We sell handheld repeating dispensers to laboratories and need a disposable 50 mL positive displacement tip for them. Users dose volatile, foaming and thick liquids, where an air cushion would spoil the dose.

1. The dispenser draws the tip's stem back 52 mm to fill, then advances it 1 to 5 mm a step. Each millimetre must deliver 1 mL, within 0.5%, anywhere on the stroke.
2. Less than 0.2 mL may stay behind in an emptied tip.
3. A 5 mL step may take 0.3 s with water and 1.5 s at 20 mPa·s, with at most 80 N on the stem.
4. No leaks, and no drips between steps. Samples include water and ethanol at 15 to 40 °C, and must meet no glue or lubricant.
5. The user must see the liquid and judge quarter fills.
6. The outlet must reach 35 mm deep through an 8 mm hole.
7. Our bayonet adapter seats on the tip's end face. Its ledges turn 38° clockwise, seen from the dispenser, under three lugs on a 45.2 mm circle. These are 50° wide at 120° pitch, with lower edges 2.3 to 2.9 mm below that face. The lock must click.
8. Our clamp takes a 4.6 mm stem above a collar of 13.6 by 1.4 mm. Three 7 mm rings, 1.4, 1.4 and 1.8 mm thick, have their undersides 4.8, 8.0 and 11.0 mm above the collar's underside; a 7 mm end button starts at 15.5 mm. With the tip empty, the collar's underside stands 23.9 mm above the end face.
9. Mass under 20 g, since the tip hangs on a handheld tool and is thrown away.
10. Part of the output is sold sterile.
11. We need 500,000 a year at 0.60 euro each, packed in bulk. The maker is a clean-room plastics moulder. His tool slides move only along the main axes, never at an angle, and on diameters of this kind he holds about ±0.1 mm.

## Design

**What one millimetre per millilitre fixes**

The dispenser sets the stroke, so it also sets the bore. One millilitre a millimetre needs 1,000 mm², and a 35.7 mm bore gives π × 17.85² = 1,001 mm². The stroke of 52 mm covers 1 mL to prime, 50 mL to dose and 1 mL held back.

A moulded tube normally has draft. Here 0.1° over 52 mm would change the radius by 0.09 mm and the area by 1%, which uses up the whole ±0.5% and leaves nothing for the moulding tolerance. The bore is therefore parallel. The outside is parallel too, which keeps the wall an even 1 mm.

**Sizing the outlet by the push**

Users will press faster than the 0.3 s limit, so I size for 5 mL of water in 0.2 s. Through a 1.8 mm outlet, 25 mL/s runs at about 10 m/s, which takes ½ρv² = 0.5 bar. On the bore that is 50 N. With an estimated 13 N for the seal, the stem needs 63 N. An outlet of 1.5 mm would double the pressure and take the push to over 110 N, against a limit of 80 N. I take 70 N as the stem's rated load, which also covers breakaway.

**Emptying a long nozzle**

The nozzle is 42.5 mm long and tapers outside from 6.8 to 3.2 mm. Its bore narrows from 5.0 mm at the throat to 1.8 mm, and holds 0.42 mL. That is twice the permitted residue.

One answer is a straight 1.8 mm bore, which would hold only 0.11 mL. But it needs a slender mould pin about 43 mm long, and its friction would slow thick liquids on every step. I keep the taper and fill it with a pointed nose on the piston. The nose takes up 0.26 mL. With the small ring round the piston's rim, about 0.17 mL remains. The cost is that the last steps, with the nose deep in the nozzle, run slower.

The nose leaves the nozzle during filling and must find its way back. The head's rim has 0.15 mm of clearance and sits 3.1 mm below the lip, so the piston can tilt about 3°. That moves the nose's point 2.6 mm sideways. The R2.5 flare at the throat opens to a radius of about 3.7 mm and catches it.

The floor is a cone at 30°. A flat floor 1 mm thick, clamped at its edge, would bend at 0.75 × 0.05 × 17.85² = 12 MPa. The cone carries the pressure mainly along its wall, and the piston's matching cone nests in it.

**A seal without a ring**

A rubber ring would need a groove that holds liquid, and it adds 500,000 bought pieces and a fitting step each year. The price aim decides against it. The piston carries its own lip, moulded 35.9 mm across, or 0.2 mm over the bore. The skirt behind it thins from about 0.9 to 0.6 mm, so it can be squeezed like a hoop.

The barrel is clear medical polypropylene, which stands ethanol and shows the liquid. The piston is high-density polyethylene, softer than the barrel, and slides in it without lubricant.

The lip's band is −0.09/+0.10 mm and the bore's is −0.10/+0.07 mm. The smallest lip is still 0.04 mm larger than the largest bore. The tightest pair has 0.40 mm of interference.

**Why the piston is two mouldings**

The head must be hollow on its dry side, or the skirt could not flex. In one piece with the rod, that hollow lies under the 13.6 mm collar, where only angled slides could shape the gaps between ribs. The maker has none. A core drawn straight back past the collar would leave a solid hub 13.6 mm thick, slow to cool and prone to sink.

So the head and the rod are moulded separately and spin-welded on the dry side. The rod ends in a conical foot 30.5 mm across. Its rim is up to 0.3 mm larger than the socket, and that excess melts as it spins down to its seat. The taper that melts has about 2π × 15 × 1.2 = 113 mm². Filling pulls with about 38 N, or some 52 N with the tightest lip, which is under 0.5 MPa. The foot bears on the head at a radius of 15 mm, close to the skirt, so pressure has little overhang with which to bend the cone and draw the lip off the bore.

**A light rod that doesn't buckle**

The rod is a cross 13.2 mm wide with 1.5 mm ribs. A solid rod of that width would cool slowly and add mass for nothing. With a second moment of about 250 mm⁴, a modulus of 800 MPa and 94 mm of length, it buckles at π²EI/L² = 220 N, three times the rated load. The narrow stem has about 12 mm² of section, so 70 N gives 6 MPa. The polyethylene yields at about 25 MPa.

**Holding the adapter**

The ledges under the lugs carry the pushing force, and the end face carries the filling force. Each lug is a 1 mm shelf with a 0.8 mm turned-down skirt, closed at both ends by gussets that run down the wall. A solid lug would sink beside a 1 mm wall. The skirt's edge has a 1.5° ramp that tightens the adapter, a bevel where the ledge enters, and a notch 0.3 mm deep for the click.

**What the moulds ask**

At 500,000 a year all three pieces are injection moulded.

- **Barrel:** it is drawn along its axis with no slides. The lugs are open toward the nozzle for this. Three gates sit in shallow dimples on the lugs, away from the bore. The scale is engraved 0.1 mm deep, then pad printed. Shrinkage of about 1.5% moves the wall in by 0.28 mm once the core is out, so the marks clear a plain cavity.
- **Piston:** an unsplit cavity forms everything wetted, so no seam crosses the lip. The gate is on a central stub on the dry side.
- **Rod:** it lies in the parting face, with one straight side core under the foot.

A bead about 0.1 mm high inside the mouth catches the lip before the piston falls out. It is low enough to strip off the core. No part of the tip is bought in; only resin, ink and packaging are.

**Order of assembly**

1. Mould the pieces and let their shrinkage settle.
2. Spin-weld the rod into the piston.
3. Gauge every bore and lip, reject those outside their bands, inspect the outlet, and print the scale.
4. Blow off dust and push the piston in, nose first, over the lead-in and bead.
5. Seat it on the floor, test for leaks, sample the sliding force and weigh doses.
6. Pack in bulk, or wrap singly and sterilise.

**Check against the brief**

1. **Stroke:** met, with 64.5 mm to the bead. **Dose within 0.5%:** met at 20 °C, the usual reference for volumetric ware. A band of −0.11/+0.08 mm on the bore would narrowly miss at its ends, with −0.52% or +0.55%. At −0.10/+0.07 mm the area is 995.4 to 1,004.9 mm², so the error is −0.46% to +0.49%. Away from 20 °C the ends of the band still miss. Polypropylene grows by about 0.012% a degree, so a bore warmed to 40 °C by its sample gains 0.5% in area, and the largest gives about 1% too much. At 15 °C the smallest gives about 0.6% too little. The mould's core is trimmed for the middle of this band, a bore of 35.685 mm. The moulder holds only about ±0.1 mm, so every bore is gauged and those outside are rejected, which adds scrap to the price. The misses away from 20 °C stay open: the band must shrink to about −0.08/−0.02 mm, unless the buyer confirms that the 0.5% applies at 20 °C.
2. **Residue:** to be tested. The nominal sizes leave about 0.17 mL, but each 0.01 mm between head and floor adds 0.01 mL, so 0.03 mm reaches the limit, and moulding can vary by more. The two cones must be trimmed to match, and the buyer must be asked whether the dispenser presses the head home.
3. **Step time and force:** to be tested. At 0.5 bar the last step is estimated at 0.25 s with water and 1 s at 20 mPa·s. The tightest lip may double the seal's friction and bring a hasty step to about 77 N.
4. **Leaks and drips:** to be tested, above all with the loosest pairs after storage. **No glue or lubricant:** met.
5. **Visible level:** met, with marks every 12.5 mL.
6. **Reach:** met. The nozzle is 42.5 mm long and 6.2 mm thick at 35 mm from its end.
7. **Adapter:** sizes met, with the lugs' edges 2.35 to 2.85 mm below the end face, cut back only at the entry bevel and the notch, which lies 37.5° from the entry end; the click and turning force are to be tested.
8. **Clamp:** stem, collar, ring and button sizes met, and the empty tip's collar stands 145.9 − 122 = 23.9 mm above the end face. All four ribs of the stem end at a radius of 2.3 mm, also between the upper two rings, where a rib run out to 3.25 mm would miss the 4.6 mm stem. The jaws' grip there is still to be tested.
9. **Mass:** met, about 16 g.
10. **Sterile supply:** to be tested. Radiation is the route, since an autoclave would distort the polyethylene. Ordinary polypropylene turns brittle from radiation, so the barrel needs a radiation-stabilised grade.
11. **Price:** not costed; moulding, welding, gauging and scrap must be summed before release. The moulded-on lip, the barrel tool without slides and the thin walls serve it.

The rod's foot is the weak spot. Its local stress at 70 N is estimated at 7 to 12 MPa, against 13 MPa that I allow, about half the yield stress. At 77 N the upper estimate is 12 × 77/70 = 13.2 MPa, which misses. The load is only a short pulse, but the foot needs a cycling test. Before that, its stress must be worked out on the drawn shape, and the foot thickened if it stays over 13 MPa.

design.py (build123d, millimetres) builds the pieces and their assembly, and ends with product, the parts list, where each made piece names the folder of its shop programs. Its other words: bodies: what moves as one, the first standing still; joins: how the copies of a body hold; joints: a tree, each at 0 in the pose drawn; holds_by: the pair that keeps a setting, or hand, or load; stops: copies that meet at the end of a range; order: each copy with the way it comes from, and how far; show: about six seconds of the product at work; stands: false if it is held, hung or bolted down; yearly: how many are made in a year; spec: the ratings, loads, sizes and flows of such a product; turn: leaves its place by turning; tolerances: datums, sizes and fits that matter, by piece.

FILE: design.py
"""50 mL positive displacement repeater tip: a clear barrel, and a piston welded to its rod."""
from math import cos, pi, radians, sin, tan

from build123d import *


# All pieces lie along z, with the nozzle's outlet at z = 0 and the piston home.
DRAFT = 1
EDGE_R, ROOT_R = 0.25, 0.4  # outside and inside corners
CONE_ANGLE = 30  # slope of the barrel's floor and of the piston's head

# Barrel
BORE_R = 35.7 / 2  # 1 mL a millimetre, so the bore and its even wall have no draft
BORE_BAND = [-0.1, 0.07]  # on its diameter, which sets the dose; every bore is gauged
WALL = 1.0
BARREL_R = BORE_R + WALL
BARREL_L = 122.0
NOZZLE_L = 42.5
NOZZLE_TIP_R, NOZZLE_ROOT_R, NOZZLE_EDGE_R = 1.6, 3.4, 0.4
OUTLET_R, THROAT_R = 0.9, 2.5
THROAT_FLARE_R = 2.5  # leads the piston's nose back into the nozzle
STEP, STEP_H = 0.2, 0.6  # seam at the foot of the cylinder
FLANGE_R, FLANGE_T = 20.2, 1.0
LEAD_IN = 0.5  # guides the lip from the mouth to the bead's crest
BEAD, BEAD_Z = 0.12, 120.0  # catches the lip; only a hard pull passes it
BEAD_CATCH = 0.2  # height of its steep face

# Bayonet lugs for the dispenser's adapter; no standard gives their sizes
LUGS, FIRST_LUG = 3, 15  # evenly spaced
LUG_R, LUG_H, LUG_ARC = 22.6, 2.6, 50
LUG_WALL, LUG_CORNER_R = 0.8, 0.5
LUG_RAMP = 1.5  # degrees; the adapter tightens as it turns clockwise
GUSSET_R, GUSSET_H = 20.8, 5.5
NOTCH_ANGLE, NOTCH_R, NOTCH_DEPTH = -12.5, 1.1, 0.3  # the detent that keeps the adapter locked
ENTRY_ANGLE, ENTRY_SLOPE = 19, 10  # the skirt's edge is bevelled from here on, to let the ledge in
DIMPLE_AT, DIMPLE_R, DIMPLE_H = 20.3, 1.0, 0.1  # one on each lug keeps its gate's scar under the rim

# Graduation: engraved under the ink, shallow enough for the barrel to shrink clear of a plain cavity
STROKE = 50.0
TICKS = 5
SPINE_ANGLE, TICK_LONG, TICK_SHORT = 95, 13, 9  # degrees round the barrel
MARK_W, MARK_DEPTH, MARK_R = 0.6, 0.1, 0.12

# Piston: a smooth cone and nose toward the liquid, hollow on the dry side
NOSE_Z, NOSE_TIP_R, NOSE_ROOT_R, NOSE_BLEND_R = 1.6, 0.35, 2.1, 1.0  # fills the nozzle but for a ring gap
POINT_R, POINT_L = 0.7, 2.0
HEAD_R = BORE_R - 0.15  # guides the piston, so that it tilts 3 degrees at most
HEAD_T = 1.4
SKIRT_H, SKIRT_T = 3.4, 0.8
LIP_OVER, LIP_H, LIP_T = 0.2, 0.3, 0.6  # the seal: its interference on the diameter, and its land
LIP_BAND = [-0.09, 0.1]  # on its diameter, gauged after welding; the smallest lip still presses the largest bore
STUB_R = 1.6  # the sprue's stub, which feeds nose and cone from their middle

# Rod. Moulding it with the piston takes angled slides, to reach the hollow under the collar;
# with straight pulls it is a second moulding, spin-welded in on the dry side
ROD_R, RIB_T = 6.6, 1.5
COLLAR_R, COLLAR_Z, COLLAR_T = 6.8, 145.9, 1.4
FOOT_R, FOOT_ANGLE = 15.0, 20  # bears close to the skirt, so that pressure doesn't draw the lip off the bore
FLARE_H, FLARE_R, TOE_R = 2.0, 8.0, 14.0  # the ribs spread their load over the foot
WELD_H, WELD_TAPER, SEAT_W = 1.2, 5, 0.3  # the foot's rim, and the seat that sets its depth
WELD_OVER, WELD_LEAD = 0.3, 0.4  # shear joint: what melts off the rim's diameter, and its lead-in
BOSS_R, BOSS_W = 15.2, 2.0  # on the foot, keeps the gate's scar above the weld
SOCKET_H, SOCKET_T = 1.5, 1.0  # ring on the piston that centres the foot

# Stem for the dispenser's piston clamp; no standard gives its sizes
STEM_R, STEM_RIB_T = 2.3, 1.7
RING_R = 3.5
RINGS = [(150.7, 1.4), (153.9, 1.4), (156.9, 1.8)]  # underside, thickness
BUTTON_Z, BUTTON_T, BUTTON_CONE = 161.4, 1.1, 0.7


def cone_z(r, above=0.0):
    """Height at radius r of the barrel's outer cone, or of a face that lies parallel above it."""
    return NOZZLE_L + (r - NOZZLE_ROOT_R) * tan(radians(CONE_ANGLE)) + above / cos(radians(CONE_ANGLE))


def back(r):
    """The point at radius r on the dry side of the piston's cone."""
    return r, cone_z(r, WALL + HEAD_T)


def weld(height, over=0.0):
    """The point at that height on the taper between the rod's foot and its socket, or on a diameter so much over it."""
    return FOOT_R + over / 2 + height * tan(radians(WELD_TAPER)), back(FOOT_R)[1] + height


def apex(r, z):
    """Where a face of the rod's foot through that point meets the axis."""
    return 0, z + r * tan(radians(FOOT_ANGLE))


TAPER = tan(radians(DRAFT))
FLANGE_Z = BARREL_L - FLANGE_T
LENGTH = BUTTON_Z + BUTTON_T
LIP_R, LIP_TOP = BORE_R + LIP_OVER / 2, cone_z(HEAD_R, WALL) + SKIRT_H
ZERO_Z = LIP_TOP - LIP_H  # the lowest tick lies on the sealing line
TRAVEL = round(BEAD_Z - BEAD_CATCH - LIP_TOP, 1)  # from the floor to the bead

# The barrel's inside, from the outlet to the mouth
BORE = [(OUTLET_R, 0), (THROAT_R, cone_z(THROAT_R, WALL)), (BORE_R, cone_z(BORE_R, WALL)),
        (BORE_R, BEAD_Z - BEAD_CATCH), (BORE_R - BEAD, BEAD_Z), (BORE_R + LEAD_IN, BARREL_L)]

# The piston's dry side, from the stub to the lip
HOLLOW = [(STUB_R - (LIP_TOP - back(STUB_R)[1]) * TAPER, LIP_TOP), back(STUB_R), weld(0), weld(SOCKET_H),
          (FOOT_R + SOCKET_T, weld(SOCKET_H)[1]), back(FOOT_R + SOCKET_T + SOCKET_H * TAPER),
          back(HEAD_R - SKIRT_T), (LIP_R - LIP_T, LIP_TOP)]
SEAT = back(FOOT_R - SEAT_W)


def corners(sketch, *points):
    return [sketch.vertices().sort_by_distance(point)[0] for point in points]


def lug_edge(angle):
    """A plane that faces outward, with its origin level with the lower edge of a lug's skirt."""
    out = Vector(1, 0, 0).rotate(Axis.Z, angle)
    z = BARREL_L - LUG_H + LUG_R * out.Y * tan(radians(LUG_RAMP))
    return Plane(out * (GUSSET_R + ROOT_R) + Vector(0, 0, z), x_dir=(-out.Y, out.X, 0), z_dir=out)


def lug():
    """A shelf on +x with a turned-down, ramped skirt, closed at each end by a gusset."""
    half = LUG_R * tan(radians(LUG_ARC / 2))
    ramp = Plane((0, 0, BARREL_L - LUG_H), x_dir=(1, 0, 0), z_dir=(0, -1, -tan(radians(LUG_RAMP))))
    with BuildPart() as shelf:
        with BuildSketch(Plane.XY.offset(BARREL_L)) as sector:
            Circle(LUG_R)
            Polygon((0, 0), (2 * LUG_R, -2 * half), (2 * LUG_R, 2 * half), align=None, mode=Mode.INTERSECT)
            fillet(corners(sector, (LUG_R, -half), (LUG_R, half)), LUG_CORNER_R)
        extrude(amount=-LUG_H - GUSSET_H, taper=DRAFT)
        with BuildSketch(Plane.XY.offset(FLANGE_Z)):
            add(sector.sketch_local)
            offset(amount=-LUG_WALL, kind=Kind.INTERSECTION)
        extrude(amount=-LUG_H - GUSSET_H, taper=-DRAFT, mode=Mode.SUBTRACT)
        with BuildSketch(ramp) as under:
            Polygon((GUSSET_R, 0), (2 * BARREL_R - GUSSET_R, -2 * GUSSET_H), (2 * LUG_R, -2 * GUSSET_H),
                    (2 * LUG_R, 0), align=None)
            fillet(corners(under, (GUSSET_R, 0)), ROOT_R)
        revolve(axis=Axis(ramp.origin, ramp.y_dir), mode=Mode.SUBTRACT)
        with BuildSketch(lug_edge(NOTCH_ANGLE)):
            with Locations((0, NOTCH_DEPTH - NOTCH_R)):
                Circle(NOTCH_R)
        with BuildSketch(lug_edge(ENTRY_ANGLE)):
            Rectangle(4 * LUG_H, LUG_H, rotation=ENTRY_SLOPE, align=(Align.CENTER, Align.MAX))
        extrude(amount=LUG_H, mode=Mode.SUBTRACT)
        Cylinder(BARREL_R - WALL / 2, 3 * BARREL_L, mode=Mode.SUBTRACT)
    return shelf.part


def graduation():
    """Flat grooves with round roots for the spine and its ticks, 12.5 mL apart."""
    centre = BARREL_R - MARK_DEPTH + WALL / 2
    with BuildPart() as marks:
        with BuildSketch(Plane.XY.offset(ZERO_Z - MARK_W)):
            with Locations((centre, 0)):
                RectangleRounded(WALL, MARK_W, MARK_R)
        extrude(amount=STROKE + 2 * MARK_W)
        for k in range(TICKS):
            with BuildSketch(Plane.XZ):
                with Locations((centre, ZERO_Z + k * STROKE / (TICKS - 1))):
                    RectangleRounded(WALL, MARK_W, MARK_R)
            revolve(axis=Axis.Z, revolution_arc=TICK_SHORT if k % 2 else TICK_LONG)
    return marks.part


def make_barrel():
    foot_r = BARREL_R - STEP
    step_z = cone_z(foot_r) + STEP_H
    tip, root, neck = (NOZZLE_TIP_R, 0), (NOZZLE_ROOT_R, NOZZLE_L), (BARREL_R, FLANGE_Z)
    with BuildPart() as barrel:
        with BuildSketch(Plane.XZ) as section:
            Polygon(tip, root, (foot_r, cone_z(foot_r)), (foot_r, step_z), (BARREL_R, step_z), neck,
                    (FLANGE_R, FLANGE_Z), (FLANGE_R, BARREL_L), *reversed(BORE), align=None)
            fillet(corners(section, tip), NOZZLE_EDGE_R)
            fillet(corners(section, root, neck, BORE[2]), ROOT_R)
            fillet(corners(section, BORE[1]), THROAT_FLARE_R)
            fillet(corners(section, BORE[4]), EDGE_R)
        revolve(axis=Axis.Z)
        with PolarLocations(0, LUGS, start_angle=FIRST_LUG):
            add(lug())
        with Locations((0, 0, BARREL_L)), PolarLocations(DIMPLE_AT, LUGS, start_angle=FIRST_LUG):
            Cylinder(DIMPLE_R, 2 * DIMPLE_H, mode=Mode.SUBTRACT)
        add(graduation(), rotation=(0, 0, SPINE_ANGLE), mode=Mode.SUBTRACT)
    return barrel.part


def cross(radius, thick):
    """Four ribs that thin toward their edges, with rounded roots."""
    with BuildSketch() as ribs:
        with PolarLocations(0, 4):
            Trapezoid(thick, 2 * radius, 90 - DRAFT, align=(Align.CENTER, Align.MIN))
        Circle(radius, mode=Mode.INTERSECT)
        fillet(ribs.vertices().sort_by_distance((0, 0))[:4], ROOT_R)
    return ribs.sketch


def make_piston():
    tip, root, rim = (NOSE_TIP_R, NOSE_Z), (NOSE_ROOT_R, cone_z(NOSE_ROOT_R, WALL)), (HEAD_R, cone_z(HEAD_R, WALL))
    with BuildPart() as piston:
        with BuildSketch(Plane.XZ) as section:
            Polygon((0, NOSE_Z), tip, (POINT_R, NOSE_Z + POINT_L), root, rim, (LIP_R, ZERO_Z), (LIP_R, LIP_TOP),
                    *reversed(HOLLOW), (0, LIP_TOP), align=None)
            fillet(corners(section, tip, rim), EDGE_R)
            fillet(corners(section, root), NOSE_BLEND_R)
            fillet(corners(section, HOLLOW[1], *HOLLOW[5:7]), EDGE_R)
        revolve(axis=Axis.Z)
    return piston.part


def make_piston_rod():
    rim, top = weld(WELD_H, WELD_OVER), COLLAR_Z + COLLAR_T / 2
    toe, knee = (TOE_R, rim[1]), (ROD_R, LIP_TOP + FLARE_H)
    with BuildPart() as rod:
        # Ribs that flare out over a conical foot, which is hollow underneath
        with BuildSketch(Plane.XY.offset(SEAT[1])):
            add(cross(FOOT_R, RIB_T))
        extrude(amount=top - SEAT[1])
        with BuildSketch(Plane.XZ) as side:
            Polygon((0, SEAT[1]), toe, knee, (ROD_R, top), (0, top), align=None)
            fillet(corners(side, knee), FLARE_R)
        revolve(axis=Axis.Z, mode=Mode.INTERSECT)
        with BuildSketch(Plane.XZ):
            Polygon((0, SEAT[1]), SEAT, weld(0), weld(WELD_LEAD, WELD_OVER), rim, apex(*rim), align=None)
        revolve(axis=Axis.Z)
        with Locations((0, 0, rim[1])):
            Box(BOSS_W, BOSS_R, LIP_TOP - rim[1], align=(Align.CENTER, Align.MIN, Align.MIN))
        with BuildSketch(Plane.XZ):
            Polygon((0, SEAT[1]), SEAT, apex(*SEAT), align=None)
        revolve(axis=Axis.Z, mode=Mode.SUBTRACT)
        # Stem
        with BuildSketch(Plane.XY.offset(COLLAR_Z)):
            add(cross(STEM_R, STEM_RIB_T))
        extrude(amount=BUTTON_Z - COLLAR_Z)
        # Collar, rings and button
        with BuildSketch(Plane.XZ) as discs:
            for r, z, t in [(COLLAR_R, COLLAR_Z, COLLAR_T), *((RING_R, z, t) for z, t in RINGS)]:
                Polygon((0, z - r * TAPER), (r, z), (r, z + t), (0, z + t + r * TAPER), align=None)
            under = BUTTON_Z - BUTTON_CONE
            Polygon((0, under - STEM_R * TAPER), (STEM_R + EDGE_R, under), (RING_R, BUTTON_Z),
                    (RING_R, LENGTH), (0, LENGTH), align=None)
            fillet(discs.vertices().filter_by_position(Axis.X, RING_R, COLLAR_R), EDGE_R)
        revolve(axis=Axis.Z)
    return rod.part


LEAN, OUTLET_HEIGHT = 45, 1.0
BARREL_TURN, PISTON_TURN = 181, 52
POSE = Pos(0, 0, OUTLET_HEIGHT) * Rot(0, LEAN, 0)
AXIS = [sin(radians(LEAN)), 0, cos(radians(LEAN))]

# Use
BAR = 0.5  # pressure in a quick step: 5 mL of water through the outlet in 0.2 s
FILL_BAR, EMPTY_BAR = 0.25, 0.1  # suction of a fill in 3 s, and pressure of emptying in 4 s
DOSE, PRIME, RESIDUAL = 5, 1, 1  # mL, and so mm: the largest step, the discarded first one, and what is held back
FULL = STROKE + PRIME + RESIDUAL
SLIDE_N, BREAK_N, SEAT_N = 13, 16, 15  # the lip sliding and breaking away, and the rise as the head lands on the floor
PUSH_N = 70  # on the stem: full pressure and the lip's friction
LOCK_TURN = LUG_ARC / 2 - NOTCH_ANGLE
GRIP_Z = BARREL_L - 15


def on_axis(z):
    return list((POSE * Pos(0, 0, z)).position)


def stroke(act, start, end, bar=0):
    """A move of the piston by its stem: mm against N. The dispenser's rack makes it, not a hand"""
    way = 1 if end > start else -1
    force = SLIDE_N + round(bar / 10 * pi * BORE_R ** 2)
    liquid = ["suction" if way > 0 else "back pressure"] if bar else []
    curve = [[start, 0], [start + 0.1 * way, BREAK_N], [start + 0.5 * way, force],
             [end - 0.1 * way, force], [end, force if end else force + SEAT_N]]
    return {"act": act, "joint": "stroke.slide", "from": start, "to": end, "grip": "Piston rod-1",
            "at": on_axis(RINGS[1][0]), "hold": "Barrel-1", "by": [["Piston-1", "Barrel-1"], *liquid],
            "curve": curve, "source": "worked"}


def handle(act, mate, by, curve, source="estimated"):
    """A move of the whole tip against ware that isn't drawn: mm against N, or degrees against N mm."""
    return {"act": act, "mate": mate, "from": curve[0][0], "to": curve[-1][0], "grip": "Barrel-1",
            "at": on_axis(GRIP_Z), "by": [by], "curve": curve, "source": source}


if __name__ == "__main__":
    assembly = Compound(children=[
        POSE * Rot(0, 0, BARREL_TURN) * make_barrel(),  # Barrel-1
        POSE * Rot(0, 0, PISTON_TURN) * make_piston(),  # Piston-1
        POSE * Rot(0, 0, PISTON_TURN) * make_piston_rod(),  # Piston rod-1
    ])

product = {
    "name": "50 mL positive displacement repeater tip",
    "yearly": 500000,
    "pieces": {
        "Barrel": {"folder": "barrel", "material": "PP medical", "finish": "clear"},  # slightly milky
        "Piston": {"folder": "piston", "material": "HDPE", "finish": "#d5d9d0 plastic"},
        "Piston rod": {"folder": "piston_rod", "material": "HDPE", "finish": "#d5d9d0 plastic"},
    },
    "bodies": {"barrel": ["Barrel-1"], "piston": ["Piston-1", "Piston rod-1"]},
    "joins": [["Piston rod-1", "Piston-1", "weld"]],
    "joints": [{"name": "stroke", "type": "turn-slide", "on": "barrel", "moves": "piston", "at": on_axis(ZERO_Z),
                "axis": AXIS, "range": {"slide": [0, TRAVEL], "turn": [-180, 180]},  # it turns without end
                "holds_by": ["Piston-1", "Barrel-1"]}],
    # The floor is a hard stop; the bead lets the piston out at a pull of about 130 N
    "stops": [{"joint": "stroke.slide", "at": end, "between": ["Piston-1", "Barrel-1"]} for end in (0, TRAVEL)],
    "order": [{"put": ["Barrel-1"]},
              {"group": "piston",
               "steps": [{"put": ["Piston-1"]}, {"put": ["Piston rod-1"], "from": AXIS, "travel": 10}]},
              {"put": ["@piston"], "from": AXIS, "travel": BARREL_L}],
    "show": [{"move": {"stroke.slide": FULL}, "seconds": 3},
             *({"move": {"stroke.slide": RESIDUAL + left}, "seconds": seconds}
               for left in range(int(STROKE), -1, -DOSE) for seconds in (0.2, 0.1)),
             {"move": {"stroke.slide": 0}, "seconds": 0.2}],
    "stands": False,
    "tolerances": {
        "Barrel": {"datums": [[FLANGE_R - WALL, 0, BARREL_L]],
                   "features": [{"at": [BORE_R, 0, ZERO_Z + STROKE / 2], "size": BORE_BAND}]},
        "Piston": {"datums": [[LIP_R - LIP_T / 2, 0, LIP_TOP]],
                   "features": [{"at": [LIP_R, 0, LIP_TOP - LIP_H / 2], "size": LIP_BAND}]},
    },
    "spec": {
        "grams": 16, "bar": BAR, "range_c": [15, 40],
        "mates": [],  # lugs, stem and nozzle follow no standard
        "wetted": ["Barrel-1", "Piston-1"], "meets": ["water", "ethanol"],
        "loads": [{"in": "Barrel-1", "bar": BAR},
                  {"on": "Piston rod-1", "newtons": PUSH_N, "way": [-c for c in AXIS], "at": on_axis(LENGTH)}],
        "flows": [{"of": "water", "bar": BAR, "in": on_axis(NOSE_Z / 2), "out": on_axis(NOZZLE_L + 5),
                   "open": {"stroke.slide": STROKE}, "bore": 2 * OUTLET_R}],
        "acts": [
            handle("lift", "pack", "weight", [[0, 0], [1, 0.16], [100, 0.16]], "worked"),
            stroke("seat the piston", 2, 0),
            handle("fit the adapter", "bayonet adapter", "its ledges on the ramped lugs, and their notches",
                   [[0, 0], [6, 20], [LOCK_TURN - 10, 40], [LOCK_TURN - 2, 250], [LOCK_TURN, 100]]),
            handle("clamp in the dispenser", "repeating dispenser", "its seat and jaws", [[0, 0], [12, 2], [15, 15]]),
            stroke("fill", 0, FULL, FILL_BAR),
            stroke("prime", FULL, FULL - PRIME, BAR),
            stroke("dispense a step", FULL - PRIME, FULL - PRIME - DOSE, BAR),
            stroke("empty", FULL - PRIME - DOSE, 0, EMPTY_BAR),
            handle("take out of the dispenser", "repeating dispenser", "its seat", [[15, 0], [14, 5], [0, 0.2]]),
            handle("take off the adapter", "bayonet adapter", "its ledges on the ramped lugs, and their notches",
                   [[LOCK_TURN, 0], [LOCK_TURN - 2, 280], [LOCK_TURN - 10, 30], [0, 10]]),
        ],
    },
}
